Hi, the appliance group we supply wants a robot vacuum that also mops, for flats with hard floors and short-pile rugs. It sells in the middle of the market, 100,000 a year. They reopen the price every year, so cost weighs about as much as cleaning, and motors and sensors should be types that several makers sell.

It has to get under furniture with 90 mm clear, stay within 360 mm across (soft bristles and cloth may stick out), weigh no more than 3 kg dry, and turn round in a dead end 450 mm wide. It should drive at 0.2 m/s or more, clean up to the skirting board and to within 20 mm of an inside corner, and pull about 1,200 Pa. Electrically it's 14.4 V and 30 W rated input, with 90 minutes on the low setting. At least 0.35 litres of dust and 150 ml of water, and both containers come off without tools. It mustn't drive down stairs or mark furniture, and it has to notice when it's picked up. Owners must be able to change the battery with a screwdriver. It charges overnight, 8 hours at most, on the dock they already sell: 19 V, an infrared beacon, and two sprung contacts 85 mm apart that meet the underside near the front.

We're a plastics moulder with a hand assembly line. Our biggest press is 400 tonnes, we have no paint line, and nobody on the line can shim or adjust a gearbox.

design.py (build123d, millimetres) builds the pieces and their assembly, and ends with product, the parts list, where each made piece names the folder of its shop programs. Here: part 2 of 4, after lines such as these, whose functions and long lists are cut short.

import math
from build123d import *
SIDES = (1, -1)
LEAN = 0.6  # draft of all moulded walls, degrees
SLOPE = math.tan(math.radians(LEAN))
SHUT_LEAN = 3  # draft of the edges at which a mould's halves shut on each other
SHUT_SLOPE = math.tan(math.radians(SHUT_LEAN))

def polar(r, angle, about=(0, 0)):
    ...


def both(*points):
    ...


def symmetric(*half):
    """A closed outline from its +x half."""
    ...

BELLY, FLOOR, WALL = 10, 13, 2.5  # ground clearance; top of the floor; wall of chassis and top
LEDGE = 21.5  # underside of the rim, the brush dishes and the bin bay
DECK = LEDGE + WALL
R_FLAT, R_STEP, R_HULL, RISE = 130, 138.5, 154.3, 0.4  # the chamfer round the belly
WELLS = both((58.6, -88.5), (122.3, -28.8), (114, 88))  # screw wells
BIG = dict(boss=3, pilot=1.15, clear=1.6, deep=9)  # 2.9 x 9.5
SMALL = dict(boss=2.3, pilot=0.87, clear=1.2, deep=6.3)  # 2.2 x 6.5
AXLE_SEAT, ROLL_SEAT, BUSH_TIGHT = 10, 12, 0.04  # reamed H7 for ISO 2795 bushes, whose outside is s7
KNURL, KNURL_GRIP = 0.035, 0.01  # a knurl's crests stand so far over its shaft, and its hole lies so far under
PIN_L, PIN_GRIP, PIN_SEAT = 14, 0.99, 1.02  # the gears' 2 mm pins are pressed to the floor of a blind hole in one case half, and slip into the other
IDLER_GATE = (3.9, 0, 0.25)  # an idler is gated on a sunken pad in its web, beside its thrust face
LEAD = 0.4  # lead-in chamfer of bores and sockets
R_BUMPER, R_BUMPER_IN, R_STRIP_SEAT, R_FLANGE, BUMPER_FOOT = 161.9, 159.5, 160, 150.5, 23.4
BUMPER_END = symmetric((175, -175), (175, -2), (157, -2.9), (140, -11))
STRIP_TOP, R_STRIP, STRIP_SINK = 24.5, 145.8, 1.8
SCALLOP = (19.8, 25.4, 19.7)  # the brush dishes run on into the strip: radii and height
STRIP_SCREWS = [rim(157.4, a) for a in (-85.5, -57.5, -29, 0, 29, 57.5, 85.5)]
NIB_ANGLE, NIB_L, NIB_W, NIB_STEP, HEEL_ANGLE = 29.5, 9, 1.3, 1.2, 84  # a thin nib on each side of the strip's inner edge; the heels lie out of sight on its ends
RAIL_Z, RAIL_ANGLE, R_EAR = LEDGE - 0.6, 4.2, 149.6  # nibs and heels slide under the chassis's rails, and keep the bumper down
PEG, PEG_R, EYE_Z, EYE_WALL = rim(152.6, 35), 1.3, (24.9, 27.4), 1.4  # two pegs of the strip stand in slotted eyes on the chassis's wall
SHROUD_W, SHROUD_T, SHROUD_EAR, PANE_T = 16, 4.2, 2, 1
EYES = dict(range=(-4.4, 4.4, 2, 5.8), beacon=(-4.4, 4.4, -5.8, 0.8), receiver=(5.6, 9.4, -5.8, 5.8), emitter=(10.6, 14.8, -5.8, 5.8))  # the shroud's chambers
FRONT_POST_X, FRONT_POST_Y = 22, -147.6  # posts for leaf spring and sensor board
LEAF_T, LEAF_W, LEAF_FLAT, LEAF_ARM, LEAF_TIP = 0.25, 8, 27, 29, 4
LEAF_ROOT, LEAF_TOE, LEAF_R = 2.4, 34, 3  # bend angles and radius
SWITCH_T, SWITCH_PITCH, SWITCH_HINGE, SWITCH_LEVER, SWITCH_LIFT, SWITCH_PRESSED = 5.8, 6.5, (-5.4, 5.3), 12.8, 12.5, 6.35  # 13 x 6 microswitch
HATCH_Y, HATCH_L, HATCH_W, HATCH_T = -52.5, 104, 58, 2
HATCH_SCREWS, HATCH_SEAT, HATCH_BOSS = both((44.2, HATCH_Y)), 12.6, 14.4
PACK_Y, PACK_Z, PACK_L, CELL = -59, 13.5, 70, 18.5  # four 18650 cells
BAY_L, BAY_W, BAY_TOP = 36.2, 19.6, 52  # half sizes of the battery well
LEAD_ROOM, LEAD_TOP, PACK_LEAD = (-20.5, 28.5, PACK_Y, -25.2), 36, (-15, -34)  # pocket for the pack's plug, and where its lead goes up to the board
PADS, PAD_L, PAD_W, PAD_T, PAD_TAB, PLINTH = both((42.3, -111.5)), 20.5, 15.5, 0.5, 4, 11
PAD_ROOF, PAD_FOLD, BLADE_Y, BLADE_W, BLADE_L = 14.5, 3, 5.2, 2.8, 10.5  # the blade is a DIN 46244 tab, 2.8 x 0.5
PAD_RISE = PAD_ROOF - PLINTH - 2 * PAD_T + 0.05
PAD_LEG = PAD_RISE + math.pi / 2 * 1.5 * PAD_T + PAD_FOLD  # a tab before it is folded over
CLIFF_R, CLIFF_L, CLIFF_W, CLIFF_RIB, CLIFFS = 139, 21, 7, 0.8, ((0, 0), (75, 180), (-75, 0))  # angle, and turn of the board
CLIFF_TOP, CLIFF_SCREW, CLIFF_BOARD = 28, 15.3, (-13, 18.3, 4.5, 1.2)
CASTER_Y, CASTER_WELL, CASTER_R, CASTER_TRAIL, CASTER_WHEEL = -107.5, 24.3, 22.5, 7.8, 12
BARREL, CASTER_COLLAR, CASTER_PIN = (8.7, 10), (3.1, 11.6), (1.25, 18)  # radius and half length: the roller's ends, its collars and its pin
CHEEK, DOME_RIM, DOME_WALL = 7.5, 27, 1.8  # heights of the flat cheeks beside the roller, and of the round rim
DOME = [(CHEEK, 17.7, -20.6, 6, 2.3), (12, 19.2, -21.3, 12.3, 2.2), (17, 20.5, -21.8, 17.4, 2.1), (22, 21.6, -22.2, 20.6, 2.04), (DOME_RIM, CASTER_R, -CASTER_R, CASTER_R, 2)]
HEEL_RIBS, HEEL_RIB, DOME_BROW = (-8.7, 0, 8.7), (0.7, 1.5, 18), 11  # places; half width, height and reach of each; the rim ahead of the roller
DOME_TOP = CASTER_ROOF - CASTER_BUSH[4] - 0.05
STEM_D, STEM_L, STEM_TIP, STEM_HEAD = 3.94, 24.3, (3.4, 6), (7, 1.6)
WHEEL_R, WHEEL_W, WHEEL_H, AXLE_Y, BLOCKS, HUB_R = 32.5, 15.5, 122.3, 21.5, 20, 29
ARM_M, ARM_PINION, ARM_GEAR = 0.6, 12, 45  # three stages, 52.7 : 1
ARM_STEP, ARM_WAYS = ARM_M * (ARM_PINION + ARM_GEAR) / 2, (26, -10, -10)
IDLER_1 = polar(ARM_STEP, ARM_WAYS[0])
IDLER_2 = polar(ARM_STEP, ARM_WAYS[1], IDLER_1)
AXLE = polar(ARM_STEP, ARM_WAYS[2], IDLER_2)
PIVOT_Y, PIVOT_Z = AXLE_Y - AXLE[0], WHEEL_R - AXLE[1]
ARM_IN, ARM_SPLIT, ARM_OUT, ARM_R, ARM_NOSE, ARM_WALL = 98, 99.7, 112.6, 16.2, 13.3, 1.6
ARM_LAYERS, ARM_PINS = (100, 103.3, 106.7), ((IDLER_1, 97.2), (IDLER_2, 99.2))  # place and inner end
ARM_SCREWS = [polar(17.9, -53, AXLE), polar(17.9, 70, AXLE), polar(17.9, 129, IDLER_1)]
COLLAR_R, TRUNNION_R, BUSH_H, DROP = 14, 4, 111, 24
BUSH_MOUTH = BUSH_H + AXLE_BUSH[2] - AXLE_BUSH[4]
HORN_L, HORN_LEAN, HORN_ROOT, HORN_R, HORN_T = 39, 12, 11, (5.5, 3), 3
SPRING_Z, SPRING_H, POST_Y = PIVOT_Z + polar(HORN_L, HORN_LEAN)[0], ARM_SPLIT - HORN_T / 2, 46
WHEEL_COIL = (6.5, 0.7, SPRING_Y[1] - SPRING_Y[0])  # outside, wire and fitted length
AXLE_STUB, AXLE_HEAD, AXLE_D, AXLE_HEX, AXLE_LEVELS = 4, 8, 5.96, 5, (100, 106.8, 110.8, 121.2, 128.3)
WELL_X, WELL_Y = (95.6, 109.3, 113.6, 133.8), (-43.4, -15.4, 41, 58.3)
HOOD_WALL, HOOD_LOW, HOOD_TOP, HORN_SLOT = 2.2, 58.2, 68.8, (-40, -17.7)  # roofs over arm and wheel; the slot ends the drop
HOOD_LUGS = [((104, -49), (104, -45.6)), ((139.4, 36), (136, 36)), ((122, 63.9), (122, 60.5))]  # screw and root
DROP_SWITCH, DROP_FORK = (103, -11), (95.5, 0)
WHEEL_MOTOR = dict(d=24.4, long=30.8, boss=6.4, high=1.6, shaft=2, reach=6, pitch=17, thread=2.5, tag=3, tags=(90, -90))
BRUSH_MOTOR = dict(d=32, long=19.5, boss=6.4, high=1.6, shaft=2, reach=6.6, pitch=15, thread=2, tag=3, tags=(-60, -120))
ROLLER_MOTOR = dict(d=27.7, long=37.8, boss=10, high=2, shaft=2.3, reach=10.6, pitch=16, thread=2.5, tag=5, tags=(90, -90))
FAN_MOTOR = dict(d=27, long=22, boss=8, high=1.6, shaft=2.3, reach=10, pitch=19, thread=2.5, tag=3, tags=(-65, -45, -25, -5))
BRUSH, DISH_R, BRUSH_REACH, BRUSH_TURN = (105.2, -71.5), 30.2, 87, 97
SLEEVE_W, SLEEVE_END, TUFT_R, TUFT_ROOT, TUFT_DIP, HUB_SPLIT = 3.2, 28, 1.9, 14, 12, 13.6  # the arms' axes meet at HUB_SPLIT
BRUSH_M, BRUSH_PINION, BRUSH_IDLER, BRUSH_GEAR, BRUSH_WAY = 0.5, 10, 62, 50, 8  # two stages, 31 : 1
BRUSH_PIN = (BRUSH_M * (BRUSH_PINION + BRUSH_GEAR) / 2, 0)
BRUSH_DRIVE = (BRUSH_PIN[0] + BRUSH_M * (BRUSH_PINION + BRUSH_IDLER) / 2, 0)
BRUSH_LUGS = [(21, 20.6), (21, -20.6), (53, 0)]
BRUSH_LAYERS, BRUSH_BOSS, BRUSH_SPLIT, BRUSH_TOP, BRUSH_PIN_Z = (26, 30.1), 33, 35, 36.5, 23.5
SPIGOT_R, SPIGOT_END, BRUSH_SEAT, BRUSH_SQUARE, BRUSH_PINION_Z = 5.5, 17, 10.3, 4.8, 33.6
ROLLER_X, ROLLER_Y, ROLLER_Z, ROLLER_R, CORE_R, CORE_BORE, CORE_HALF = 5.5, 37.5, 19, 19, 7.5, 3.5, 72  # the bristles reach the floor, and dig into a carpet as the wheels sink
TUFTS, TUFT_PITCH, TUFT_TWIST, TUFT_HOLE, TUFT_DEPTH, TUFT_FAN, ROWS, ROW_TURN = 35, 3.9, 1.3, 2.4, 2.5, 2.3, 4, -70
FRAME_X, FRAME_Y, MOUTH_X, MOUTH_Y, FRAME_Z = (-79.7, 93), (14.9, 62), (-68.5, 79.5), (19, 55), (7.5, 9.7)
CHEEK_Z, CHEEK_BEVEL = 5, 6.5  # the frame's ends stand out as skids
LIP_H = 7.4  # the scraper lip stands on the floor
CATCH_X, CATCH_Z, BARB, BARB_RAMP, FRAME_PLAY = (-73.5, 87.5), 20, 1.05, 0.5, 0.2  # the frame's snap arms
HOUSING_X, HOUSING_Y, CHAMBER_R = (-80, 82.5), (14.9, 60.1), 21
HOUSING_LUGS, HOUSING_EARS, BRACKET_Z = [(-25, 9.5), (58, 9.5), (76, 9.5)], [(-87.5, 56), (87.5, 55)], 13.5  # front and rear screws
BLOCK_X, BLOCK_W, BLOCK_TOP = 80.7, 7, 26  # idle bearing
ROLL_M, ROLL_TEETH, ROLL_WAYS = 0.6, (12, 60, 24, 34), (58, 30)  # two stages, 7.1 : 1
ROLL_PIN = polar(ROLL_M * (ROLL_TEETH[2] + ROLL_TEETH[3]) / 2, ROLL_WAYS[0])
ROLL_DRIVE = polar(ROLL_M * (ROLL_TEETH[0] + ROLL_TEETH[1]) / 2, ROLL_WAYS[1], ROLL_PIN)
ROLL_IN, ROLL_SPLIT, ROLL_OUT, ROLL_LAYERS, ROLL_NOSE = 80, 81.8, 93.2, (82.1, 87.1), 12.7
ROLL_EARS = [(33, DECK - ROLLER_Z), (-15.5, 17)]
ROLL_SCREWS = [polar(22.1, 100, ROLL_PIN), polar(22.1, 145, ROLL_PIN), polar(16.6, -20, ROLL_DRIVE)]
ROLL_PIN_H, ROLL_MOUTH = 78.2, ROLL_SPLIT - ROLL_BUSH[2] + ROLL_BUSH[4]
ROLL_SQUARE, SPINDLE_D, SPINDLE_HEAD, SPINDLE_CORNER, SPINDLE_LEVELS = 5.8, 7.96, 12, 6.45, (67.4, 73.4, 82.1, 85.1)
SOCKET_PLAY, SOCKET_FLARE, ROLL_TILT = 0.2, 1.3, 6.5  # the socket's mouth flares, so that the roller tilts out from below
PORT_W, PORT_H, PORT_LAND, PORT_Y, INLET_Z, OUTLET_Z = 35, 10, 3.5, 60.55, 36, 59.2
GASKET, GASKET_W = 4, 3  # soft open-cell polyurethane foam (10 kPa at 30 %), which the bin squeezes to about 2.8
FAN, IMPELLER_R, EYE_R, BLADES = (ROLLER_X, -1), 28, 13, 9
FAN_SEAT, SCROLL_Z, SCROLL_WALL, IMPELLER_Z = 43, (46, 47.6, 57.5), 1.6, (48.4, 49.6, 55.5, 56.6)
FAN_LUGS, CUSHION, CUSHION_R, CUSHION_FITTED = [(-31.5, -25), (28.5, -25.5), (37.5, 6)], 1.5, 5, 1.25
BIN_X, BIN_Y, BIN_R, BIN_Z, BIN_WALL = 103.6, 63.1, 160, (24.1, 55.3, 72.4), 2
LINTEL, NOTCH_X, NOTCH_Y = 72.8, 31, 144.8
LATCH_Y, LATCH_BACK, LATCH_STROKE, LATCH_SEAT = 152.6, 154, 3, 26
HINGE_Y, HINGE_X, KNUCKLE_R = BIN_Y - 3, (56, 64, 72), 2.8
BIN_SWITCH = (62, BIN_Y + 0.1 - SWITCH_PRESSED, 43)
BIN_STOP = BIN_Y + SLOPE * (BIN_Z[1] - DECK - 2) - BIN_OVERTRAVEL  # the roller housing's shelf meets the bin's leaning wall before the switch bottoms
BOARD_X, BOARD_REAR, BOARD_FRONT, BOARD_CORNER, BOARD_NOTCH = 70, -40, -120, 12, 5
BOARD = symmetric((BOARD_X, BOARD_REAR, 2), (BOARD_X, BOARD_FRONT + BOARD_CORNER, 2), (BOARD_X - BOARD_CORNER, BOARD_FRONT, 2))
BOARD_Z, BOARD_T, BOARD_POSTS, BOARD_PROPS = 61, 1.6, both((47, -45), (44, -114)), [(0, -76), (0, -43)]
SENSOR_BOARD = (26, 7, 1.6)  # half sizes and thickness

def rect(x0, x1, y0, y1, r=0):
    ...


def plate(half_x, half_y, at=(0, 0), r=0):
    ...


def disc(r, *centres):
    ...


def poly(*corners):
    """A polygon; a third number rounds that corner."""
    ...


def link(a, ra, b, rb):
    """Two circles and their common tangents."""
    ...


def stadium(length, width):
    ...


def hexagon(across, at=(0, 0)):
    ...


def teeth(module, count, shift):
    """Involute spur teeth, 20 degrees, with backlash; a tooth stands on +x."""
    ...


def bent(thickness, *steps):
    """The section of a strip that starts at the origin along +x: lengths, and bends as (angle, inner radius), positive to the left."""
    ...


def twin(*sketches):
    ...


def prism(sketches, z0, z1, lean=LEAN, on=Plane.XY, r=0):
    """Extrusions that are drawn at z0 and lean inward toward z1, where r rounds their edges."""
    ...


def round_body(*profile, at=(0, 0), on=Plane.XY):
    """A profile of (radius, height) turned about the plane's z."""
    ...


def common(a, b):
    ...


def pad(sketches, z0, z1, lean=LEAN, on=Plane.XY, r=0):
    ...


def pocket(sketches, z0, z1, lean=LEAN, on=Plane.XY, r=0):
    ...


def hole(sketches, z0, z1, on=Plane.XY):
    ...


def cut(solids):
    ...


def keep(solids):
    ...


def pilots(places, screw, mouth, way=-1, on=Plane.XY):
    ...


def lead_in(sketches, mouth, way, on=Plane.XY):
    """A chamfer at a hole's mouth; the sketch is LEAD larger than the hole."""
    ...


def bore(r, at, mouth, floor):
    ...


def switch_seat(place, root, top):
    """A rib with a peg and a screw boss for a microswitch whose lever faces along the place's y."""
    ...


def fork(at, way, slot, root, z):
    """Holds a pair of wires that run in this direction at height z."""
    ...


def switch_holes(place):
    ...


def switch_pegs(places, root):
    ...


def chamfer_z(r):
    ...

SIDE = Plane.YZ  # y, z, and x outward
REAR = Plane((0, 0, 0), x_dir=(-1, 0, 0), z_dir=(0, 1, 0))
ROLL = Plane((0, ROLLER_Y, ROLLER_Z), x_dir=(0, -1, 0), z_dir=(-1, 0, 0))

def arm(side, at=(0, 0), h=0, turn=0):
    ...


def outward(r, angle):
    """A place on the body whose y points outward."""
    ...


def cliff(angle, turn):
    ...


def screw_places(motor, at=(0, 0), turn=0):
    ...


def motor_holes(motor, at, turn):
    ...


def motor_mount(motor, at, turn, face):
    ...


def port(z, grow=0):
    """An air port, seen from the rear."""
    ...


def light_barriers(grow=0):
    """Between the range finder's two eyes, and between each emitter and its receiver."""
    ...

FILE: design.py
def make_sensor_shroud():
    """Each emitter and receiver has a chamber of its own."""
    screws, (low, high) = both((FRONT_POST_X, 0)), EYES["range"][2:]
    with BuildPart() as shroud:
        pad(plate(SHROUD_W, SENSOR_BOARD[1], r=1), 0, SHROUD_T)
        pad(plate(SENSOR_BOARD[0] - 1, 3, r=2), 0, SHROUD_EAR, 0)
        pocket([rect(*EYES["range"]), rect(*EYES["beacon"]), *twin(rect(*EYES["receiver"]), rect(*EYES["emitter"]))], 0, SHROUD_T)
        pad(rect(-0.5, 0.5, low - 0.2, high + 0.2), SHROUD_T, 1.1, 0)
        pad(light_barriers(), SHROUD_T, SHROUD_T + PANE_T, 0)
        hole(disc(SMALL["clear"], *screws), 0, SHROUD_EAR)
    return shroud.part


def make_sensor_window():
    """A thin pane that passes infrared."""
    with BuildPart() as window:
        pad(plate(SHROUD_W, SENSOR_BOARD[1], r=1), 0, PANE_T, 0)
        hole(light_barriers(0.1), 0, PANE_T)
    return window.part


def make_bumper_strip():
    lip, outer, (clear, dish, ceiling) = chamfer_z(R_STRIP), R_STRIP_SEAT - 0.1, SCALLOP
    with BuildPart() as strip:
        add(round_body((R_STRIP, lip), (R_HULL, chamfer_z(R_HULL)), (R_HULL + 0.9, LEDGE), (R_BUMPER, LEDGE), (R_BUMPER, BUMPER_FOOT), (outer, BUMPER_FOOT), (outer, STRIP_TOP),
                       (R_HULL - 0.2, STRIP_TOP), (R_HULL - 0.4, LEDGE - 0.1), (R_STRIP, lip + 1.9)))
        keep(prism(poly(*BUMPER_END), BELLY, STRIP_TOP + 1, 0))
        add([s for roof in prism(disc(dish + 1.8, *both(BRUSH)), BELLY, ceiling + 1.5, 0)
             for s in common(roof, round_body((R_STRIP, lip + 1), (R_HULL, chamfer_z(R_HULL) + 1), (R_HULL, LEDGE), (R_STRIP, LEDGE)))])
        cut([round_body((0, BELLY), (dish + 0.5, BELLY), (dish, ceiling, 3), (0, ceiling), at=b) for b in both(BRUSH)])
        hole([cliff(c[0], 0) * plate(13, 9, r=6) for c in CLIFFS] + [disc(clear, *both(BRUSH))], BELLY, DECK)
        pad(twin(outward(R_STRIP, NIB_ANGLE) * plate(NIB_L / 2, NIB_W, r=NIB_W - 0.1)), lip + NIB_STEP, RAIL_Z - 0.2)
        # runners behind the nibs, the heels and the pegs
        runners = [outward(R_STRIP, a) * rect(x - 0.7, x + 0.7, 0.4, 6) for a in (NIB_ANGLE, HEEL_ANGLE) for x in (-2.7, 2.7)]
        add([s for rib in prism(twin(*runners), lip, RAIL_Z - 0.2) for s in common(rib, round_body((R_STRIP, lip + 1), (R_HULL, chamfer_z(R_HULL) + 1), (R_STRIP, LEDGE)))])
        pad(twin(link(PEG, PEG_R + 0.05, (PEG[0] * 1.02, PEG[1] * 1.02), PEG_R + 1.5) & disc(R_HULL)), LEDGE - 1.5, STRIP_TOP)
        pad(disc(PEG_R - 0.02, *both(PEG)), STRIP_TOP, EYE_Z[1] + 0.6, r=0.6)
        hole(disc(2.3, *STRIP_SCREWS), LEDGE - 0.5, LEDGE + STRIP_SINK)
        hole(disc(SMALL["clear"], *STRIP_SCREWS), LEDGE, STRIP_TOP)
    return strip.part


def make_leaf_spring():
    section = bent(LEAF_T, LEAF_FLAT, (LEAF_ROOT, LEAF_R), LEAF_ARM, (-LEAF_TOE, LEAF_R), LEAF_TIP)
    with BuildPart() as leaf:
        pad(twin(section), -LEAF_W / 2, LEAF_W / 2, 0, Plane.XZ)
        hole(disc(SMALL["clear"], *both((FRONT_POST_X, 0))), 0, LEAF_T)
    return leaf.part


def make_battery_hatch():
    with BuildPart() as hatch:
        pad(plate(HATCH_L / 2, HATCH_W / 2, (0, HATCH_Y), 6), BELLY, BELLY + HATCH_T, 0)
        pad(disc(4.7, *HATCH_SCREWS), BELLY + HATCH_T, HATCH_BOSS, 0)
        pad([plate(0.6, BAY_W - 2, (x, PACK_Y)) for x in (-27, -9, 9, 27)], BELLY + HATCH_T, PACK_Z, 0)
        hole(plate(36.3, 19.5, (0, HATCH_Y)), BELLY, BELLY + 0.25)  # label fields
        hole(Pos(0, HATCH_Y) * poly((30.5, 13.8), (-30.5, 13.8), (-30.5, -10.8), (-27.5, -13.8), (30.5, -13.8)), BELLY, BELLY + 0.5)
        hole(disc(3.2, *HATCH_SCREWS), BELLY, HATCH_SEAT)
        hole(disc(BIG["clear"], *HATCH_SCREWS), HATCH_SEAT, HATCH_BOSS)
    return hatch.part


def make_battery_cushion():
    with BuildPart() as cushion:
        pad(plate(20, 15, r=2), 0, 2, 0)
    return cushion.part


def make_charging_pad(folded=True):
    steps = (PAD_RISE, (90, PAD_T), PAD_FOLD) if folded else (PAD_LEG,)
    with BuildPart() as contact:
        pad(plate(PAD_L / 2, PAD_W / 2, r=1), 0, PAD_T, 0)
        pad(twin(bent(PAD_T, PAD_L / 2, (90, PAD_T), *steps)), -PAD_TAB / 2, PAD_TAB / 2, 0, Plane.XZ)  # tabs and blade
        pad(bent(PAD_T, PAD_L / 2, (90, PAD_T), BLADE_L), -BLADE_Y - BLADE_W / 2, BLADE_W / 2 - BLADE_Y, 0, Plane.XZ)
    return contact.part


def make_cliff_window():
    """One for the emitter and one for the receiver, on either side of the chassis's rib."""
    half = rect(CLIFF_RIB + 0.05, CLIFF_L, -CLIFF_W, CLIFF_W)
    with BuildPart() as window:
        pad(stadium(CLIFF_L, CLIFF_W) & half, DECK, LEDGE, 0)
        pad(stadium(CLIFF_L + 3, CLIFF_W + 2) & half, DECK, DECK + 1.2)
        pad(stadium(CLIFF_L, CLIFF_W + 0.4) & half, DECK, CLIFF_TOP)
        pocket(rect(CLIFF_RIB + 1.1, 9, -2.3, 2.3, 1.2), CLIFF_TOP, LEDGE + 1.2)
    return window.part


def make_cliff_board():
    x0, x1, half, thick = CLIFF_BOARD
    with BuildPart() as board:
        pad(rect(x0, x1, -half, half, 2), 0, thick, 0)
        hole(disc(SMALL["clear"], (CLIFF_SCREW, 0)), 0, thick)
    return board.part


def make_sensor_board():
    with BuildPart() as board:
        pad(plate(*SENSOR_BOARD[:2], r=2), 0, SENSOR_BOARD[2], 0)
        hole(disc(SMALL["clear"], *both((FRONT_POST_X, 0))), 0, SENSOR_BOARD[2])
    return board.part


def make_main_board():
    with BuildPart() as board:
        pad(poly(*BOARD), 0, BOARD_T, 0)
        hole([disc(SMALL["clear"], *BOARD_POSTS), disc(4.5, *WELLS[:2]), plate(7, BOARD_NOTCH, (PACK_LEAD[0], BOARD_REAR), 1.2)], 0, BOARD_T)
        hole(disc(1.5, (PACK_LEAD[0], BOARD_REAR - BOARD_NOTCH - 4.6)), 0, BOARD_T)  # for the battery socket's peg
    return board.part


# ---------------------------------------------------------------- caster

def oval(z, half, front, rear, full):
    points = []
    for k in range(24):
        x, y = (math.copysign(abs(v) ** (2 / full), v) for v in polar(1, 90 + 15 * k))
        points.append((half * x, (front + rear) / 2 + (rear - front) / 2 * y, z))
    return Wire(Edge.make_spline(points, periodic=True, parameters=list(range(25))))


def dome(grow=0):
    """Its skin, or one that lies so far outside it; the heel's slope widens the step."""
    return Solid.make_loft([oval(z, half + grow, front - grow, rear + grow * (1 + (DOME_RIM - z) / 25), full) for z, half, front, rear, full in DOME])


def caster_pin_holes(reach=0):
    return [s for side in SIDES for s in prism(disc(CASTER_PIN[0] - KNURL_GRIP, (-CASTER_TRAIL, CASTER_WHEEL)), side * 13, side * (CASTER_R + reach), 0, SIDE)]


def barrel(middle, end, half):
    """The outline of a barrel that lies along x."""
    with BuildSketch() as sketch:
        with BuildLine():
            near = ThreePointArc((-half, -end), (0, -middle), (half, -end))
            far = ThreePointArc((half, end), (0, middle), (-half, end))
            Line(near @ 1, far @ 0)
            Line(far @ 1, near @ 0)
        make_face()
    return sketch.sketch


def roller_arch(grow=0):
    """The roller's room, which is open below."""
    plan, axle = barrel(CASTER_WHEEL + 0.7 + grow, BARREL[0] + 1.4 + grow / 2, BARREL[1] + 0.9 + grow), Pos(0, -CASTER_TRAIL, CASTER_WHEEL)
    vault = Solid.revolve((plan & rect(-20, 20, 0, 20)).face(), 180, Axis.X)
    return common(axle * vault.fuse(*prism(plan, 0, -CASTER_WHEEL, -LEAN)), prism(plate(BARREL[1] + 0.9 + grow, 2 * CASTER_R), CHEEK - 1, DOME_TOP))


def make_caster_dome():
    roller, (half, high, reach) = (0, -CASTER_TRAIL), HEEL_RIB
    with BuildPart() as swivel:
        add(dome())
        ribs = prism([rect(x - half, x + half, 0, CASTER_R) & disc(reach) for x in HEEL_RIBS], DOME_RIM - 2, CHEEK)
        add([s for rib in ribs for s in common(dome(high), rib)])
        # hollow from above, round the roller's arch and the pin's seats
        seats = prism(plate(CASTER_R, 2.5 + DOME_WALL, roller), CHEEK, CASTER_WHEEL + 3.8 + DOME_WALL)
        cut(dome(-DOME_WALL).cut(*roller_arch(DOME_WALL), *seats, *prism(disc(CASTER_R), CHEEK, CHEEK + 3.5, 0)))
        pad(disc(3.7), DOME_RIM - 7, DOME_TOP - 0.6)
        pad(disc(2.7), DOME_TOP - 0.6, DOME_TOP, 0)  # a small face takes the load, so that it swivels lightly
        pocket(disc(STEM_TIP[0] / 2 + 0.02), DOME_TOP, DOME_TOP - STEM_TIP[1] - 0.3)
        # the roller's room, with stepped notches for its collars and its pin
        cut(roller_arch())
        pocket(rect(-BARREL[1] - 1, BARREL[1] + 1, -CASTER_R - 1, -CASTER_TRAIL), CHEEK, DOME_BROW)
        pocket(plate(CASTER_COLLAR[1] + 0.4, CASTER_COLLAR[0] + 0.7, roller), CHEEK, CASTER_WHEEL + CASTER_COLLAR[0] + 0.7)
        pocket(plate(14.5, 2.5, roller), CHEEK, CASTER_WHEEL + 2.5)
        cut(caster_pin_holes())
    return swivel.part


def make_caster_roller():
    (end, half), (collar, reach) = BARREL, CASTER_COLLAR
    with BuildPart() as roller:
        add(Rot(0, 90, 0) * Solid.revolve((barrel(CASTER_WHEEL, end, half) & rect(-20, 20, 0, 20)).face(), 360, Axis.X))
        for way in SIDES:
            pocket(disc(end - 1.3) - disc(collar + 0.1), way * half, way * 1.2, r=0.8)
            pad(disc(collar), way * half, way * reach, 0)
            pocket(disc(CASTER_PIN[0] + 0.2), way * reach, 0)
    return roller.part

def stem_profile():
    r, tip, end, (head, high) = STEM_D / 2, STEM_TIP[0] / 2, -STEM_L - STEM_TIP[1], STEM_HEAD
    return [(0, end), (tip - 0.5, end), (tip, end + 0.5), (tip, -STEM_L), (r, -STEM_L), (r, 0), (head / 2, 0), (head / 2, high - LEAD), (head / 2 - LEAD, high), (0, high)]


def make_caster_stem():
    """Its shoulder stops on the dome."""
    with BuildPart() as stem:
        add(round_body(*stem_profile()))
    return stem.part


# ---------------------------------------------------------------- gears

def pinion(module, count, width, shaft, depth):
    """Its bore is blind, and stops on the shaft's end."""
    with BuildPart() as gear:
        pad(teeth(module, count, 0.3), 0, width, 0)
        pad(disc(shaft / 2 + 0.9), width, depth + 0.7, 0)
        bore(shaft / 2 - KNURL_GRIP, (0, 0), 0, depth)
    return gear.part


def compound_gear(module, large, small, wide, long, wheel_first=False):
    """A wheel with a pinion on its upper face; it runs on a 2 mm pin, and has a lead-in at the end that goes on first."""
    with BuildPart() as gear:
        pad(teeth(module, large, -0.3), 0, wide, 0)
        hole(disc(module * (large / 2 - 4)) - disc(3), 0, wide - 1.6)
        pad(disc(1.3, IDLER_GATE[:2]), wide - 1.6, IDLER_GATE[2], 0)
        pad(teeth(module, small, 0.3), wide, wide + long, 0)
        if small > 20:
            pocket(disc(module * (small / 2 - 3.5)) - disc(2.6), wide + long, wide + 0.5)
        bore(1.04, (0, 0), *((0, wide + long) if wheel_first else (wide + long, 0)))
    return gear.part


def make_wheel_pinion():
    return pinion(ARM_M, ARM_PINION, 3.2, WHEEL_MOTOR["shaft"], ARM_IN + WHEEL_MOTOR["reach"] - ARM_LAYERS[0])


def make_wheel_idler():
    return compound_gear(ARM_M, ARM_GEAR, ARM_PINION, 3, 4.5, True)


def make_axle_gear():
    with BuildPart() as gear:
        pad(teeth(ARM_M, ARM_GEAR, -0.3), 0, 4, 0)
        hole(disc(11) - disc(6.8), 0, 2)
        hole(hexagon(AXLE_HEAD - 0.04), 0, 4)
        lead_in(hexagon(AXLE_HEAD + 2 * LEAD), 4, -1)
    return gear.part


def make_brush_pinion():
    return pinion(BRUSH_M, BRUSH_PINION, 3.4, BRUSH_MOTOR["shaft"], BRUSH_PINION_Z - BRUSH_TOP + BRUSH_MOTOR["reach"])


def make_brush_idler():
    return compound_gear(BRUSH_M, BRUSH_IDLER, BRUSH_PINION, 2.5, 4.2)


def make_brush_gear():
    low = BRUSH_LAYERS[0]
    with BuildPart() as gear:
        pad(teeth(BRUSH_M, BRUSH_GEAR, -0.3), low, low + 3.5, 0)
        hole(disc(10.4) - disc(3.6), low + 1.8, low + 3.5)
        pad(disc(3.5), low, SPIGOT_END - 0.2)
        pad(plate(BRUSH_SQUARE / 2, BRUSH_SQUARE / 2, r=0.5), SPIGOT_END - 0.2, BRUSH_SEAT + 1.5)
        pocket(disc(1.7), low + 3.5, SPIGOT_END + 3)
        pilots([(0, 0)], SMALL, BRUSH_SEAT + 1.5, 1)
    return gear.part


def make_roller_pinion():
    return pinion(ROLL_M, ROLL_TEETH[0], 4, ROLLER_MOTOR["shaft"], ROLL_IN + ROLLER_MOTOR["reach"] - ROLL_LAYERS[1] + 0.1)


def make_roller_idler():
    return compound_gear(ROLL_M, ROLL_TEETH[1], ROLL_TEETH[2], 3, 4.9)


def make_roller_gear():
    face, head = SPINDLE_LEVELS[2:]
    with BuildPart() as gear:
        pad(teeth(ROLL_M, ROLL_TEETH[3], -0.3), face, face + 4.5, 0)
        hole(hexagon(SPINDLE_HEAD - 0.04), face, head)
        lead_in(hexagon(SPINDLE_HEAD + 2 * LEAD), face, 1)
    return gear.part


def spindle_shank():
    tip, _, face, _ = SPINDLE_LEVELS
    return [(0, tip), (ROLL_SQUARE / 2 - 0.2, tip), (SPINDLE_D / 2, tip + 0.6), (SPINDLE_D / 2, face)]


def make_roller_spindle():
    tip, square, face, head = SPINDLE_LEVELS
    with BuildPart() as spindle:
        add(round_body(*spindle_shank(), (0, face)))
        hole(plate(SPINDLE_D, SPINDLE_D) - plate(ROLL_SQUARE / 2, ROLL_SQUARE / 2), tip, square)
        pad(hexagon(SPINDLE_HEAD) & disc(SPINDLE_CORNER), face, head, 0)
    return spindle.part


# ---------------------------------------------------------------- wheel modules

def arm_outline(inset=0):
    return [link((0, 0), ARM_NOSE - inset, IDLER_1, ARM_R - inset), link(IDLER_1, ARM_R - inset, AXLE, ARM_R - inset), link((0, 0), ARM_NOSE - inset, IDLER_2, ARM_R - inset)]


def arm_lugs():
    return disc(2.7, *ARM_SCREWS)


def make_arm_plate():
    way = 90 + HORN_LEAN
    with BuildPart() as arm_plate:
        pad([*arm_outline(), arm_lugs()], ARM_IN, ARM_SPLIT, 0)
        # horn, motor collar and bearing bosses
        pad(link(polar(HORN_ROOT, way), HORN_R[0], polar(HORN_L, way), HORN_R[1]), ARM_SPLIT - HORN_T, ARM_SPLIT, 0)
        pad(disc(COLLAR_R + 1.2), WELL_X[0] + 0.3, ARM_IN, 0)
        pad(disc(COLLAR_R), WELL_X[0] + 0.3, WELL_X[0] - 2.6, 0)
        pocket(disc(WHEEL_MOTOR["d"] / 2 + 0.2), WELL_X[0] - 2.6, ARM_IN)
        pad(disc(3.6, AXLE), ARM_SPLIT, ARM_LAYERS[1] - 0.3)
        pad(disc(2.7, IDLER_2), ARM_SPLIT, ARM_LAYERS[1] - 0.15)
        pad(disc(2.7, IDLER_1), ARM_SPLIT, ARM_LAYERS[0] - 0.15, 0)
        pocket(disc(AXLE_STUB / 2 + 0.08, AXLE), ARM_LAYERS[1] - 0.3, ARM_IN + 1.2)
        lead_in(disc(AXLE_STUB / 2 + 0.08 + LEAD, AXLE), ARM_LAYERS[1] - 0.3, -1)
        pad(disc(2.3, IDLER_1), ARM_IN, ARM_PINS[0][1] - 1, 0)
        for (at, start), layer in zip(ARM_PINS, ARM_LAYERS):
            bore(PIN_GRIP, at, layer - 0.15, start)
        motor_mount(WHEEL_MOTOR, (0, 0), ARM_WAYS[0] + 90, ARM_IN)
        hole(disc(SMALL["clear"], *ARM_SCREWS), ARM_IN, ARM_SPLIT)
        hole(disc(1.2, polar(HORN_L, way)), ARM_SPLIT - HORN_T, ARM_SPLIT)
    return arm_plate.part


def make_arm_case():
    floor = ARM_OUT - ARM_WALL
    mouths = (ARM_LAYERS[0] + 7.65, floor)
    with BuildPart() as case:
        pad([*arm_outline(), arm_lugs()], ARM_SPLIT, ARM_OUT)
        pocket(arm_outline(ARM_WALL), ARM_SPLIT, floor, r=ARM_WALL / 2)
        pad(disc(ARM_R - 0.4, AXLE) - disc(ARM_R - 2, AXLE), ARM_OUT, ARM_OUT + 2.8, 0)  # dust ring toward the wheel
        # bearing bosses and trunnion
        pad(disc(7, AXLE), ARM_OUT, BUSH_MOUTH)
        pad(disc(6.5), ARM_OUT, WELL_X[2] - 0.3, 0)
        pad(disc(TRUNNION_R), WELL_X[2] - 0.3, WELL_X[2] + 2, 0)
        hole(disc(2.2), ARM_OUT, WELL_X[2] + 2)
        pad(disc(2.7, IDLER_1), floor, mouths[0])
        pad(disc(2.3, IDLER_2), ARM_OUT, ARM_PINS[1][1] + PIN_L + 0.9, 0)
        for (at, start), mouth in zip(ARM_PINS, mouths):
            bore(PIN_SEAT, at, mouth, start + PIN_L + 0.1)
        bore(AXLE_SEAT / 2, AXLE, BUSH_MOUTH, floor)
        pilots(ARM_SCREWS, SMALL, ARM_SPLIT, 1)
    return case.part


def handed(part, plane=Plane.XZ):
    with BuildPart() as other:
        add(mirror(part, plane, mode=Mode.PRIVATE))
    return other.part


def make_arm_plate_mirrored():
    return handed(make_arm_plate())


def make_arm_case_mirrored():
    return handed(make_arm_case())


def make_axle():
    stub, head, journal, drive, end = AXLE_LEVELS
    with BuildPart() as axle:
        add(round_body((0, stub), (AXLE_STUB / 2 - 0.3, stub), (AXLE_STUB / 2, stub + 0.3), (AXLE_STUB / 2, head), (AXLE_D / 2, head), (AXLE_D / 2, drive), (0, drive)))
        pad(hexagon(AXLE_HEAD), head, journal, 0)
        pad(hexagon(AXLE_HEX), drive, end, 0)
        hole(disc(1.5), end, end - 5.5)
        hole(disc(1.25), end, end - 7.5)
    return axle.part


def wheel_rim():
    return [s for end in SIDES for s in prism(disc(HUB_R), 0, end * WHEEL_W / 2)]


def make_wheel_hub():
    half, seat = WHEEL_W / 2, AXLE_LEVELS[4] - WHEEL_H
    with BuildPart() as hub:
        add(wheel_rim())
        pocket(disc(HUB_R - 2), -half, seat - 0.4, r=1)
        hole(disc(HUB_R - 4) - disc(6), half, half - 0.4)
        pad(disc(5.4), seat, AXLE_LEVELS[3] - WHEEL_H)  # boss and ribs
        pad([Rot(0, 0, 60 * k) * rect(4.5, HUB_R - 1.5, -0.6, 0.6) for k in range(6)], seat, 0.5)
        pocket(hexagon(AXLE_HEX + 0.14), AXLE_LEVELS[3] - WHEEL_H, seat)
        lead_in(hexagon(AXLE_HEX + 0.14 + 2 * LEAD), AXLE_LEVELS[3] - WHEEL_H, 1)
        hole(disc(1.65), seat, half)
    return hub.part


def make_tyre():
    pitch = 360 / BLOCKS
    with BuildPart() as tyre:
        for end in SIDES:
            pad(disc(WHEEL_R), 0, end * WHEEL_W / 2)
            grooves = [Rot(0, 0, pitch * (k + 0.25 * end)) * rect(WHEEL_R - 1.8, WHEEL_R + 1, -2.2, 2.2) for k in range(BLOCKS)]
            pocket(grooves, end * WHEEL_W / 2, 0)
        cut(wheel_rim())
    return tyre.part


def hood_body(grow, r=0):
    x, y, low, top = WELL_X, WELL_Y, HOOD_LOW - HOOD_WALL + grow, HOOD_TOP - HOOD_WALL + grow
    box = prism(poly((x[0] - grow, y[0] - grow, 1 + grow), (x[2] + grow, y[0] - grow, 1 + grow), (x[2] + grow, y[3] + grow), (x[0] - grow, y[3] + grow)), PIVOT_Z, low, r=r)
    arch = prism(disc(top - 30, (AXLE_Y, 29.5)), x[0], x[3] + 5, 0, SIDE)
    return box + common(prism(rect(x[2] - 1 - grow, x[3] + grow, y[1] - grow, y[3] + grow), PIVOT_Z, top), arch)


def saddles():
    """The hood's openings for the arm's collar and trunnion. Their outer ends lean, since the mould's halves shut there."""
    walls = rect(WELL_X[0] - HOOD_WALL, WELL_X[2] + HOOD_WALL, PIVOT_Y - 20, PIVOT_Y + 20)
    return [s for r, end in ((COLLAR_R + 0.1, WELL_X[0]), (TRUNNION_R + 0.1, WELL_X[2]))
            for s in common(prism(disc(r), end - 4, end + 4, 0, Plane(arm(1))), prism(walls, PIVOT_Z + r + 0.1, PIVOT_Z - 1, -SHUT_LEAN))]


def make_wheel_hood():
    with BuildPart() as hood:
        add(hood_body(HOOD_WALL))
        pad([link(lug, 3.2, root, 3.2) for lug, root in HOOD_LUGS], PIVOT_Z, PIVOT_Z + 2, 0)
        cut(hood_body(0, HOOD_WALL / 2))
        pad(rect(105, 111, AXLE_Y - 1, AXLE_Y + 1), HOOD_LOW - HOOD_WALL, WHEEL_R + ARM_R + 0.35)  # the arm's upper stop
        cut(saddles())
        hole(rect(SPRING_H - HORN_T / 2 - 0.7, SPRING_H + HORN_T / 2 + 1.2, *HORN_SLOT), HOOD_LOW - 2 * HOOD_WALL, HOOD_LOW)
        hole(disc(BIG["clear"], *(lug for lug, _ in HOOD_LUGS)), PIVOT_Z, PIVOT_Z + 2)
        switch_pegs(switch_holes(Pos(*DROP_SWITCH)), HOOD_LOW)
        fork(DROP_FORK, 0, 2.2, HOOD_LOW, HOOD_LOW + SWITCH_T / 2)
        # The spring lies on top, and is hooked on this post once the hood is screwed down
        pad(rect(SPRING_H - 1.5, SPRING_H + 1.5, POST_Y - 0.1, POST_Y + 11), HOOD_LOW, SPRING_Z + 3.5)
        pocket(plate(3, 1, (SPRING_H, POST_Y + 4)), SPRING_Z + 3.5, SPRING_Z - 0.5)
    return hood.part


def make_wheel_hood_mirrored():
    return handed(make_wheel_hood(), Plane.YZ)


def coil(outer, wire, length):
    with BuildPart() as spring:
        pad(disc(outer / 2) - disc(outer / 2 - wire), 0, length, 0)
    return spring.part


def make_wheel_spring():
    return coil(*WHEEL_COIL)


# ---------------------------------------------------------------- side brushes

def brush_outline(inset=0):
    return [link((0, 0), 15.3 - inset, BRUSH_PIN, 18 - inset), link(BRUSH_PIN, 18 - inset, BRUSH_DRIVE, 12 - inset)]


def brush_lugs():
    return [link(lug, 3.2, ((lug[0] + BRUSH_DRIVE[0] - 6) / 2, lug[1] / 2), 4.5) for lug in BRUSH_LUGS]


def make_brush_case():
    with BuildPart() as case:
        pad(brush_outline(), BRUSH_SPLIT, DECK, 1)
        pad(brush_lugs(), BRUSH_SPLIT, BRUSH_BOSS, 1)
        pocket(brush_outline(1.6), BRUSH_SPLIT, DECK + 1.5, r=0.8)
        pad([disc(SPIGOT_R), disc(2.4, BRUSH_PIN) - disc(13)], DECK + 1.5, BRUSH_LAYERS[0] - 0.2, 0)
        pad(disc(SPIGOT_R), DECK, SPIGOT_END)
        pocket(disc(3.56), BRUSH_LAYERS[0] - 0.2, SPIGOT_END)
        lead_in(disc(3.56 + LEAD), BRUSH_LAYERS[0] - 0.2, -1)
        pad(disc(2.4, BRUSH_PIN), DECK, BRUSH_PIN_Z - 0.7, 0)
        bore(PIN_GRIP, BRUSH_PIN, BRUSH_LAYERS[0] - 0.2, BRUSH_PIN_Z)
        hole(disc(BIG["clear"], *BRUSH_LUGS), BRUSH_BOSS, BRUSH_SPLIT)
    return case.part


def make_brush_cover():
    with BuildPart() as cover:
        pad(brush_outline() + brush_lugs(), BRUSH_SPLIT, BRUSH_TOP, 0)
        pad(brush_outline(1.7), BRUSH_SPLIT, BRUSH_SPLIT - 1, 0)  # locating lip
        hole(brush_outline(2.7) + [disc(2.2, *screw_places(BRUSH_MOTOR, BRUSH_DRIVE, 90))], BRUSH_SPLIT - 1, BRUSH_SPLIT)
        pad(disc(2.6, BRUSH_PIN), BRUSH_SPLIT, BRUSH_LAYERS[1] + 2.65, 0)
        pad(disc(1.9, BRUSH_PIN), BRUSH_TOP, BRUSH_PIN_Z + PIN_L + 0.9, 0)
        bore(PIN_SEAT, BRUSH_PIN, BRUSH_LAYERS[1] + 2.65, BRUSH_PIN_Z + PIN_L + 0.1)
        hole([*motor_holes(BRUSH_MOTOR, BRUSH_DRIVE, 90), disc(BIG["clear"], *BRUSH_LUGS)], BRUSH_SPLIT, BRUSH_TOP)
    return cover.part


def make_hair_guard():
    with BuildPart() as felt:
        pad(disc(11) - disc(SPIGOT_R), 0, 2, 0)
    return felt.part


def tuft_place(k):
    """The tuft's x runs outward and down along an arm of the hub."""
    return Rot(0, 0, 120 * k) * Location((0, 0, HUB_SPLIT), (0, TUFT_DIP, 0))


def arm_cone(shift=0, low=None):
    """What lies under the cone of the three arms' axes, raised by shift."""
    drop = math.tan(math.radians(TUFT_DIP))
    under = [(70, low - 70 * drop), (0, low)] if low else [(70, -30), (0, -30)]
    return round_body((0, HUB_SPLIT + shift), (70, HUB_SPLIT + shift - 70 * drop), *under)


def make_brush_hub():
    waist = HUB_SPLIT - 13 * math.tan(math.radians(TUFT_DIP))
    with BuildPart() as hub:
        add(round_body((0, 6), (12.4, 6, 4.5), (13, waist), (12.8, 19.3), (0, 19.3)))
        flare = poly((8, -8.5), (15.5, -SLEEVE_W, 14), (30, -SLEEVE_W), (30, SLEEVE_W), (15.5, SLEEVE_W, 14), (8, 8.5))
        add([s for web in prism([Rot(0, 0, 120 * k) * flare for k in range(3)], 0, 20, 0) for s in common(web, arm_cone(2.9, HUB_SPLIT - 2.9))])
        add(common(prism(link((-6, 0), 6.5, (-14.3, 0), 3.2), 0, 20, 0), arm_cone(0.2, HUB_SPLIT - 2.9)))  # the nose and its ridge
        pad(link((-7, 0), 4.6, (-14.3, 0), 2.9), 9, 6, 30)
        add([s for peg in prism([Rot(0, 0, a) * rect(11, 14.6, -0.6, 0.6, 0.5) for a in (60, -60)], 0, 20, 0) for s in common(peg, arm_cone(1, HUB_SPLIT - 1))])
        keep(round_body((0, 0), (SLEEVE_END - 0.1, 0), (SLEEVE_END, 7.6), (SLEEVE_END - 0.2, 20), (0, 20)))
        cut(round_body((0, 6), (6, 6), (4.5, 7.2), (2.4, 7.2), (2.35, BRUSH_SEAT), (0, BRUSH_SEAT)))
        # coring, the square socket and the tufts' roots
        pocket(disc(11.3), 19.3, SPIGOT_END - 0.3)
        pocket(disc(11.2) - disc(4.8), SPIGOT_END - 0.3, 9)
        pocket(plate(BRUSH_SQUARE / 2 + 0.04, BRUSH_SQUARE / 2 + 0.04, r=0.4), SPIGOT_END - 0.3, BRUSH_SEAT + 1.5)
        lead_in(plate(BRUSH_SQUARE / 2 + LEAD, BRUSH_SQUARE / 2 + LEAD, r=0.8), SPIGOT_END - 0.3, -1)
        hole(disc(SMALL["clear"]), BRUSH_SEAT, BRUSH_SEAT + 1.5)
        for k in range(3):
            hole(disc(TUFT_R), TUFT_ROOT, SLEEVE_END + 3, Plane(tuft_place(k) * SIDE.location))
    return hub.part


def make_brush_tuft():
    """A bundle of nylon bristles that fans out on the floor."""
    neck, count, fan = 46, 11, 9
    level = tuft_place(0).inverse()
    with BuildPart() as tuft:
        pad(disc(TUFT_R), TUFT_ROOT, neck + 3, 0, SIDE)
        for layer, (thick, lift) in enumerate(((1.3, 0.02), (1.3, 1.32))):
            strands = count - layer
            outline = [(neck, -1.7)]
            for k in range(strands):
                at = 2 * k - strands + 1
                tip, crotch = at * fan / count, (at + 1) * fan / count * 0.53
                reach = BRUSH_REACH - abs(tip) / 12 - (k % 2) * 0.8
                outline += [(reach, tip - 0.5), (reach, tip + 0.5)] + ([(neck + 17, crotch)] if k < strands - 1 else [])
            side = poly((neck - 2, 2.9 + lift), (neck + 17, 0.5 + lift), (BRUSH_REACH + 1, lift), (BRUSH_REACH + 1, lift + thick), (neck + 17, 0.5 + lift + thick + 0.1), (neck - 2, 3 + lift + thick))
            add([level * s for s in common(prism(poly(*outline, (neck, 1.7)), -1, 10, 0), prism(side, -15, 15, 0, Plane.XZ))])
    return tuft.part


# ---------------------------------------------------------------- roller

def tuft_axes():
    """Place along the roller and angle round it of each tuft in a chevron row."""
    places = [TUFT_PITCH * (k - TUFTS // 2) for k in range(TUFTS)]
    return [(z, TUFT_TWIST * abs(z)) for z in places]


def radial(z, angle):
    return Plane((0, 0, z), x_dir=(0, 0, 1), z_dir=(*polar(1, angle), 0))


def make_roller_core():
    socket = prism(disc(TUFT_HOLE / 2), CORE_R - TUFT_DEPTH, CORE_R + 1, 0)[0]
    with BuildPart() as core:
        pad(disc(CORE_R) - disc(CORE_BORE), -CORE_HALF, CORE_HALF, 0)
        cut([radial(z, angle + 360 * row / ROWS).location * socket for row in range(ROWS) for z, angle in tuft_axes()])
    return core.part


def make_bristle_row():
    """The tufts are trimmed after planting, so that no bristle stands beyond ROLLER_R."""
    root, tip = TUFT_HOLE / 2 + 0.05, math.sqrt(ROLLER_R ** 2 - TUFT_FAN ** 2)
    tuft = round_body((0, CORE_R - TUFT_DEPTH), (root, CORE_R - TUFT_DEPTH), (root, CORE_R), (TUFT_FAN, tip), (0, tip))
    with BuildPart() as row:
        add([radial(z, angle).location * Rot(0, 0, 90) * tuft for z, angle in tuft_axes()])
    return row.part


def roller_plug():
    pad(disc(CORE_R + 0.8), 0, 1.8, 0)
    pad(disc(CORE_BORE - 0.01), 0, -7.5)


def make_drive_cap():
    half, mouth = ROLL_SQUARE / 2 + SOCKET_PLAY, 5.5
    with BuildPart() as cap:
        roller_plug()
        pad(disc(6.3), 1.8, mouth)  # square socket
        pocket(plate(half + 0.02, half + 0.02, r=0.3), mouth, 0.3)
        pocket(plate(half + 0.5, half + 0.5, r=0.9), mouth, mouth - SOCKET_FLARE - 0.1, 21)
        pocket(disc(2), -7.5, -1.4)
    return cap.part


def make_idle_cap():
    with BuildPart() as cap:
        roller_plug()
        pad(disc(3.5), 1.8, 3, 0)
        bore(1.5 - KNURL_GRIP, (0, 0), 3, -6)
    return cap.part


def make_bearing_block():
    with BuildPart() as block:
        pad(rect(ROLLER_Z - BLOCK_TOP + 0.1, ROLLER_Z - FRAME_Z[1], -BLOCK_W, BLOCK_W, 1), 0, 10.2)
        pocket(rect(ROLLER_Z - BLOCK_TOP + 1.7, ROLLER_Z - FRAME_Z[1] - 1.6, 1.6 - BLOCK_W, BLOCK_W - 1.6) - disc(3.3), 10.2, 1.8)
        pocket(disc(1.65), 0, 10.2)
        lead_in(disc(1.65 + LEAD), 0, 1)
    return block.part


def duct_body(inset):
    plan = symmetric((66 - inset, 24 + inset), (66 - inset, 30 - inset / 2), (39 - inset, 52 - inset / 2), (39 - inset, PORT_Y - inset * 1.3))
    top = INLET_Z + PORT_H + PORT_LAND - inset
    roof = poly((20, 0), (20, 35.6 - inset * 1.1), (50 + inset / 5, top), (65, top), (65, 0))
    return common(prism(Pos(ROLLER_X, 0) * poly(*plan), FRAME_Z[1] if inset else DECK, 55), prism(roof, -90, 90, 0, SIDE))


def ear_pilots(reach=0):
    return prism(disc(SMALL["pilot"] + SLOPE * reach, *ROLL_EARS), ROLL_IN + reach, ROLL_IN - SMALL["deep"], on=ROLL)


def bush_notch():
    """And the hole for the gear pin's boss, which locates the gearbox."""
    return prism([link((0, 0), 8.3, (0, -15), 8.5), disc(2.5, ROLL_PIN)], ROLL_IN - 2.6, ROLL_IN + 1, 0, ROLL)


def make_roller_housing():
    (x0, x1), (y0, y1), bottom = HOUSING_X, HOUSING_Y, FRAME_Z[1]
    outline, nose = rect(x0, x1, y0, y1), rect(x1 - 2, FRAME_X[1], ROLLER_Y - BLOCK_W - 2.2, ROLLER_Y + BLOCK_W + 2.2)
    (front_s, _), (rear_s, rear_t) = ROLL_EARS
    with BuildPart() as housing:
        pad([outline, nose], DECK, bottom)
        pad(nose, DECK, BLOCK_TOP + 2)
        crown = disc(CHAMBER_R + 2.2, (ROLLER_Y, ROLLER_Z))
        add(common(prism(outline, DECK, 50), prism(crown, -90, 90, 0, SIDE)))
        add(duct_body(0))
        add(common(prism(rect(x0, x0 + 8, y0, y1), DECK, 50), prism(link((rear_s, rear_t), 2.6, (rear_s + 1.5, rear_t - 10), 3.5), 60, 90, 0, ROLL)))
        pad(disc(2.5, ROLL_EARS[0]), ROLL_IN - 8, ROLL_IN, 0, ROLL)
        pad(rect(x0, x0 + 8, ROLLER_Y - front_s, y0 + 1), DECK - 1, DECK + 1, 0)
        pad([link(p, 3.4, (p[0], y0), 3.4) & rect(-90, 90, 0, y0 + 1.5) for p in HOUSING_LUGS] + [rect(-55, 66, y1 - 1, BIN_STOP)], DECK, DECK + 2, 0)
        pad([disc(3.4, (x, y)) + rect(x, end, y - 3.4, y + 2.4) for (x, y), end in zip(HOUSING_EARS, (x0 + 1, x1 - 1))], DECK, DECK + 2, 0)
        switch_seat(Pos(*BIN_SWITCH[:2]), DECK, BIN_SWITCH[2])
        vault = disc(CHAMBER_R, (ROLLER_Y, ROLLER_Z)) + rect(ROLLER_Y - CHAMBER_R, ROLLER_Y + CHAMBER_R, 0, ROLLER_Z)
        relief = rect(x0 - 0.5, CATCH_X[0] + 5.6, y1 - 1.5, y1 + 1.5)  # room for the frame's rear arm to bend and swing out
        cut(common(prism(rect(x0 + 2, x1 - 2, y0 + 2.1, y1 - 2.1) - plate(7.6, 3.5, (CATCH_X[0], y1)), bottom, 50), prism(vault, -90, 90, 0, SIDE)))
        for end in (bottom, DECK + 8):
            pocket(relief, DECK, end, -LEAN)
        cut(duct_body(2))
        pocket(rect(x1 - 4, BLOCK_X + 10.7, ROLLER_Y - BLOCK_W - 0.2, ROLLER_Y + BLOCK_W + 0.2), bottom, BLOCK_TOP)
        pocket(plate(3.6, 2, (CATCH_X[0], y0 + 0.8)), bottom, CATCH_Z + 3)
        cut(bush_notch() + ear_pilots())
        hole(port(INLET_Z), y1 - 4, y1 + 1, REAR)
        hole(disc(BIG["clear"], *HOUSING_LUGS, *HOUSING_EARS), DECK, DECK + 2)
    return housing.part


def roll_outline(inset=0):
    return [disc(ROLL_NOSE - inset), link(ROLL_PIN, 20.4 - inset, ROLL_DRIVE, 14.5 - inset)]


def make_gear_plate():
    with BuildPart() as gear_plate:
        pad([*roll_outline(), disc(2.7, *ROLL_SCREWS), *(link(ear, 3, ROLL_PIN, 6) for ear in ROLL_EARS)], ROLL_IN, ROLL_SPLIT, 0)
        pad(disc(8.1), ROLL_IN, ROLL_MOUTH)
        bore(ROLL_SEAT / 2, (0, 0), ROLL_MOUTH, ROLL_SPLIT)
        pad(disc(2.4, ROLL_PIN), ROLL_IN, ROLL_PIN_H - 0.8, 0)
        motor_mount(ROLLER_MOTOR, ROLL_DRIVE, ROLL_WAYS[1] + 90, ROLL_IN)
        hole(disc(SMALL["clear"], *ROLL_SCREWS, *ROLL_EARS), ROLL_IN, ROLL_SPLIT)
        bore(PIN_GRIP, ROLL_PIN, ROLL_SPLIT, ROLL_PIN_H)
    return gear_plate.part


def make_gear_cover():
    floor = ROLL_OUT - 1.6
    with BuildPart() as cover:
        pad([*roll_outline(), disc(2.7, *ROLL_SCREWS)], ROLL_SPLIT, ROLL_OUT)
        pocket(roll_outline(1.6), ROLL_SPLIT, floor, r=0.8)
        hole(disc(2, ROLL_DRIVE), floor, floor + 0.4)  # clears the pinion's gate
        pad(disc(2.7, ROLL_PIN), floor, ROLL_LAYERS[1] + 3.15, 0)
        bore(PIN_SEAT, ROLL_PIN, ROLL_LAYERS[1] + 3.15, ROLL_PIN_H + PIN_L + 0.1)
        pad(disc(1.4, polar(3.5, ROLL_WAYS[0] + 180)), floor, ROLL_LAYERS[0] + 4.7)  # takes the roller gear's thrust, beside the idler
        pilots(ROLL_SCREWS, SMALL, ROLL_SPLIT, 1)
    return cover.part


def catch_places():
    """Each snap arm of the frame: x, the y of its outer face, the way its barb points, the height of what it catches, the rise of its ramp and its half width."""
    return [(x, *arm) for x in CATCH_X for arm in ((FRAME_Y[0], -1, CATCH_Z, 0, 3), (FRAME_Y[1], 1, DECK, BARB_RAMP, 5))]


def make_roller_frame():
    low, high = FRAME_Z
    with BuildPart() as frame:
        pad(rect(*FRAME_X, *FRAME_Y, 0.8), high, low)
        pad(rect(*MOUTH_X, MOUTH_Y[1] - 1, MOUTH_Y[1] + 2), low, low - 2.5)  # carries the lip
        skid = poly((FRAME_Y[0], low), (FRAME_Y[0] + CHEEK_BEVEL, CHEEK_Z), (FRAME_Y[1] + 1, CHEEK_Z), (FRAME_Y[1] + 1, high), (FRAME_Y[0], high))
        for ends in zip(FRAME_X, MOUTH_X):
            add(common(prism(rect(*FRAME_X, *FRAME_Y, 0.8), high, CHEEK_Z), prism(skid, *ends, 0, SIDE)))
        for end in (low - 2.5, high):
            pocket(rect(*MOUTH_X, *MOUTH_Y), low, end, -LEAN)
        hole(poly((MOUTH_Y[1] - 0.1, low), (MOUTH_Y[1] + 1.2, high), (MOUTH_Y[1] - 0.1, high)), MOUTH_X[0] + 0.1, MOUTH_X[1] - 0.1, SIDE)  # clears the bristles
        pocket([plate(3.5, 3, (x, ROLLER_Y + y), 1) for x in (-74, 87.5) for y in (-8.5, 0, 8.5, 17.5)], high, CHEEK_Z + 2)  # coring
        # ribs that locate it between housing and chassis
        corners = ((FRAME_Y[0], ROLLER_Y - BLOCK_W - 2.4), (ROLLER_Y + BLOCK_W + 2.4, FRAME_Y[1] - 4))
        pad([rect(FRAME_X[1] - 1.4, FRAME_X[1], *span, 0.6) for span in corners] + [rect(-66, 80, HOUSING_Y[1] + 0.1, FRAME_Y[1])], high, high + 2.8, 0)
        pad([rect(HOUSING_X[1] + 0.05, FRAME_X[1] - 1, y - 0.7, y + 0.7) for y in (ROLLER_Y - 13, ROLLER_Y + 13)], high, high + 2.8, 0)
        # the rear arms let go at a pull of about 15 N, and the frame then swings off its square front hooks
        for x, y, way, z, ramp, half in catch_places():
            tip = z + 0.05 + ramp
            side = poly(*((y + way * out, up) for out, up in ((0, high), (0.16, z + 0.05 - ramp / 5), (BARB, tip), (BARB - 0.02, tip + 0.4), (-0.1, z + 2.7), (-0.9, z + 2.7), (-1.7 if ramp else -1.4, high))))
            add(common(prism(plate(half, 4, (x, y)), high, 30, SHUT_LEAN), prism(side, x - 6, x + 6, 0, SIDE)))
    return frame.part


def make_scraper_lip():
    with BuildPart() as lip:
        pad(plate((MOUTH_X[1] - MOUTH_X[0]) / 2 - 0.5, LIP_H / 2, r=0.5), 0, 1, 0)
    return lip.part


# ---------------------------------------------------------------- fan

def scroll_outline(grow, mouth):
    """A four-centre spiral that widens clockwise to its mouth."""
    quarters = (((1, -1), 29, 90), ((-1, -1), 31, 0), ((-1, 1), 33, -90), ((1, 1), 35, -180))
    arcs = [Edge.make_three_point_arc(*(polar(r + grow, start - 45 * k, centre) for k in range(3))) for centre, r, start in quarters]
    spiral = Face(Wire([*arcs, Edge.make_line(arcs[-1] @ 1, arcs[0] @ 0)]))
    return Sketch() + (spiral if spiral.normal_at().Z > 0 else -spiral) + rect(1, mouth, 18 - grow, 36 + grow)


def make_fan_scroll():
    bottom, floor, top = SCROLL_Z
    with BuildPart() as scroll:
        pad([scroll_outline(SCROLL_WALL, 46), *(link(p, CUSHION_R + 0.3, (p[0] * 0.7, p[1] * 0.7), 7) for p in FAN_LUGS)], bottom, floor)
        pad(scroll_outline(SCROLL_WALL, 46), bottom, top)
        pocket(scroll_outline(0.12, 50), top, floor, r=0.8)
        pad(disc(14.6), FAN_SEAT, bottom, 0)
        pocket(disc(13), floor, FAN_SEAT + SCROLL_WALL, 0, r=0.8)
        motor_mount(FAN_MOTOR, (0, 0), 0, FAN_SEAT)
        hole(disc(BIG["boss"] + 0.35, *FAN_LUGS), bottom, floor)
    return scroll.part


def duct_outline(inset=0):
    half, rear = PORT_W + PORT_LAND - inset, PORT_Y - FAN[1] - inset
    return poly(*symmetric((half, rear), (half, 46, 10 - inset), (11.8 - inset * 0.75, -EYE_R - 4.5 + inset, 12 - inset)))


def make_scroll_cover():
    top, rear = SCROLL_Z[2], PORT_Y - FAN[1]
    with BuildPart() as cover:
        pad([scroll_outline(SCROLL_WALL, 46), duct_outline()], OUTLET_Z, top)
        pad(rect(-PORT_W - PORT_LAND, PORT_W + PORT_LAND, rear - 1.6, rear), OUTLET_Z, OUTLET_Z - PORT_LAND)
        pad((scroll_outline(0, 40) - scroll_outline(-1, 50)) & rect(-50, 0, -50, 50), top, top - 0.7, 0)  # locates it for the weld
        pad((duct_outline(1.8) - duct_outline(2.8)) & rect(-50, 50, -30, 50), OUTLET_Z, OUTLET_Z + 1, 0)
        hole(disc(EYE_R), top, OUTLET_Z)
    return cover.part


def duct_blank():
    return prism(duct_outline(), OUTLET_Z, OUTLET_Z + PORT_H + PORT_LAND)


def duct_port():
    """Its sides and its outer end lean, since the mould's halves shut there."""
    rear = PORT_Y - FAN[1]
    return prism(rect(-PORT_W - 0.3, PORT_W + 0.3, rear - 4, rear + SHUT_SLOPE * PORT_H), OUTLET_Z, OUTLET_Z + PORT_H, SHUT_LEAN)


def make_air_duct():
    with BuildPart() as duct:
        add(duct_blank())
        fillet(duct.faces().sort_by(Axis.Z)[-1].edges(), 0.8)
        pocket(duct_outline(1.7), OUTLET_Z, OUTLET_Z + PORT_H + PORT_LAND - 1.7, r=0.8)
        cut(duct_port())
    return duct.part


def make_impeller():
    back, root, tip, _ = IMPELLER_Z
    with BuildSketch() as blade:
        with BuildLine():
            convex = ThreePointArc(polar(11.5, 0), polar(20, 30), polar(IMPELLER_R - 0.3, 52))
            hollow = ThreePointArc(polar(IMPELLER_R - 0.3, 55.6), polar(20, 35), polar(11.5, 7))
            Line(convex @ 1, hollow @ 0)
            Line(hollow @ 1, convex @ 0)
        make_face()
    with BuildPart() as impeller:
        add(round_body((0, back), (IMPELLER_R + 2, back), (IMPELLER_R + 2, root), (5, root), (2.8, root + 2), (2.6, root + 4.4), (0, root + 4.4)))
        pad([Rot(0, 0, 360 * k / BLADES) * blade.sketch for k in range(BLADES)], root, tip)
        fillet([e for e in impeller.edges().filter_by_position(Axis.Z, root - 0.01, root + 0.01) if not e.is_closed], 0.6)
        keep(prism(disc(IMPELLER_R), back, tip, 0))
        bore(FAN_MOTOR["shaft"] / 2 - KNURL_GRIP, (0, 0), back, FAN_SEAT + FAN_MOTOR["reach"])  # it stops on the shaft's end
    return impeller.part


def make_impeller_shroud():
    with BuildPart() as shroud:
        pad(disc(IMPELLER_R + 0.5) - disc(EYE_R - 0.5), *IMPELLER_Z[2:], 0)
        pad(disc(IMPELLER_R + 0.5) - disc(IMPELLER_R - 0.25), IMPELLER_Z[2], IMPELLER_Z[2] - 0.6, 0)  # centres it on the blades
    return shroud.part


def make_fan_cushion():
    with BuildPart() as cushion:
        pad(disc(CUSHION_R) - disc(BIG["boss"] + 0.1), 0, CUSHION, 0)
    return cushion.part


def make_port_gasket():
    with BuildPart() as gasket:
        pad(port(0, (PORT_LAND + GASKET_W) / 2) - port(0, (PORT_LAND - GASKET_W) / 2), 0, GASKET, 0)
    return gasket.part


# ---------------------------------------------------------------- bin

def latch_room(grow=0):
    return rect(-NOTCH_X - grow, NOTCH_X + grow, NOTCH_Y - grow, 170)

def latch_notch(outline):
    """The latch's room in the bin. Its sides lean more, since the mould's halves shut along their ends."""
    return common(prism(outline, BIN_Z[1], LATCH_SEAT), prism(rect(-NOTCH_X, NOTCH_X, NOTCH_Y - 10, 180), BIN_Z[1], LATCH_SEAT, SHUT_LEAN))


def bin_outline(inset=0):
    return (disc(BIN_R - inset) & rect(inset - BIN_X, BIN_X - inset, BIN_Y + inset, 170)) - latch_room(inset)


def knuckles(x0, x1, way):
    """Hinge knuckles on the bin's front, with a web that runs up or down the wall."""
    z = BIN_Z[1]
    side = disc(KNUCKLE_R, (HINGE_Y, z)) + poly((HINGE_Y, z), (BIN_Y + 1, z), (BIN_Y + 1, z + way * 6), (HINGE_Y - 0.4, z + way * 2.4))
    return [s for face in twin(rect(x0, x1, 50, 70)) for end in SIDES for s in common(prism(face, z, z + end * 8), prism(side, -90, 90, 0, SIDE))]


def hinge_holes(x0, x1, r, reach=0):
    return [s for side in SIDES for s in prism(disc(r, (HINGE_Y, BIN_Z[1])), side * x0, side * (x1 + reach), 0, SIDE)]
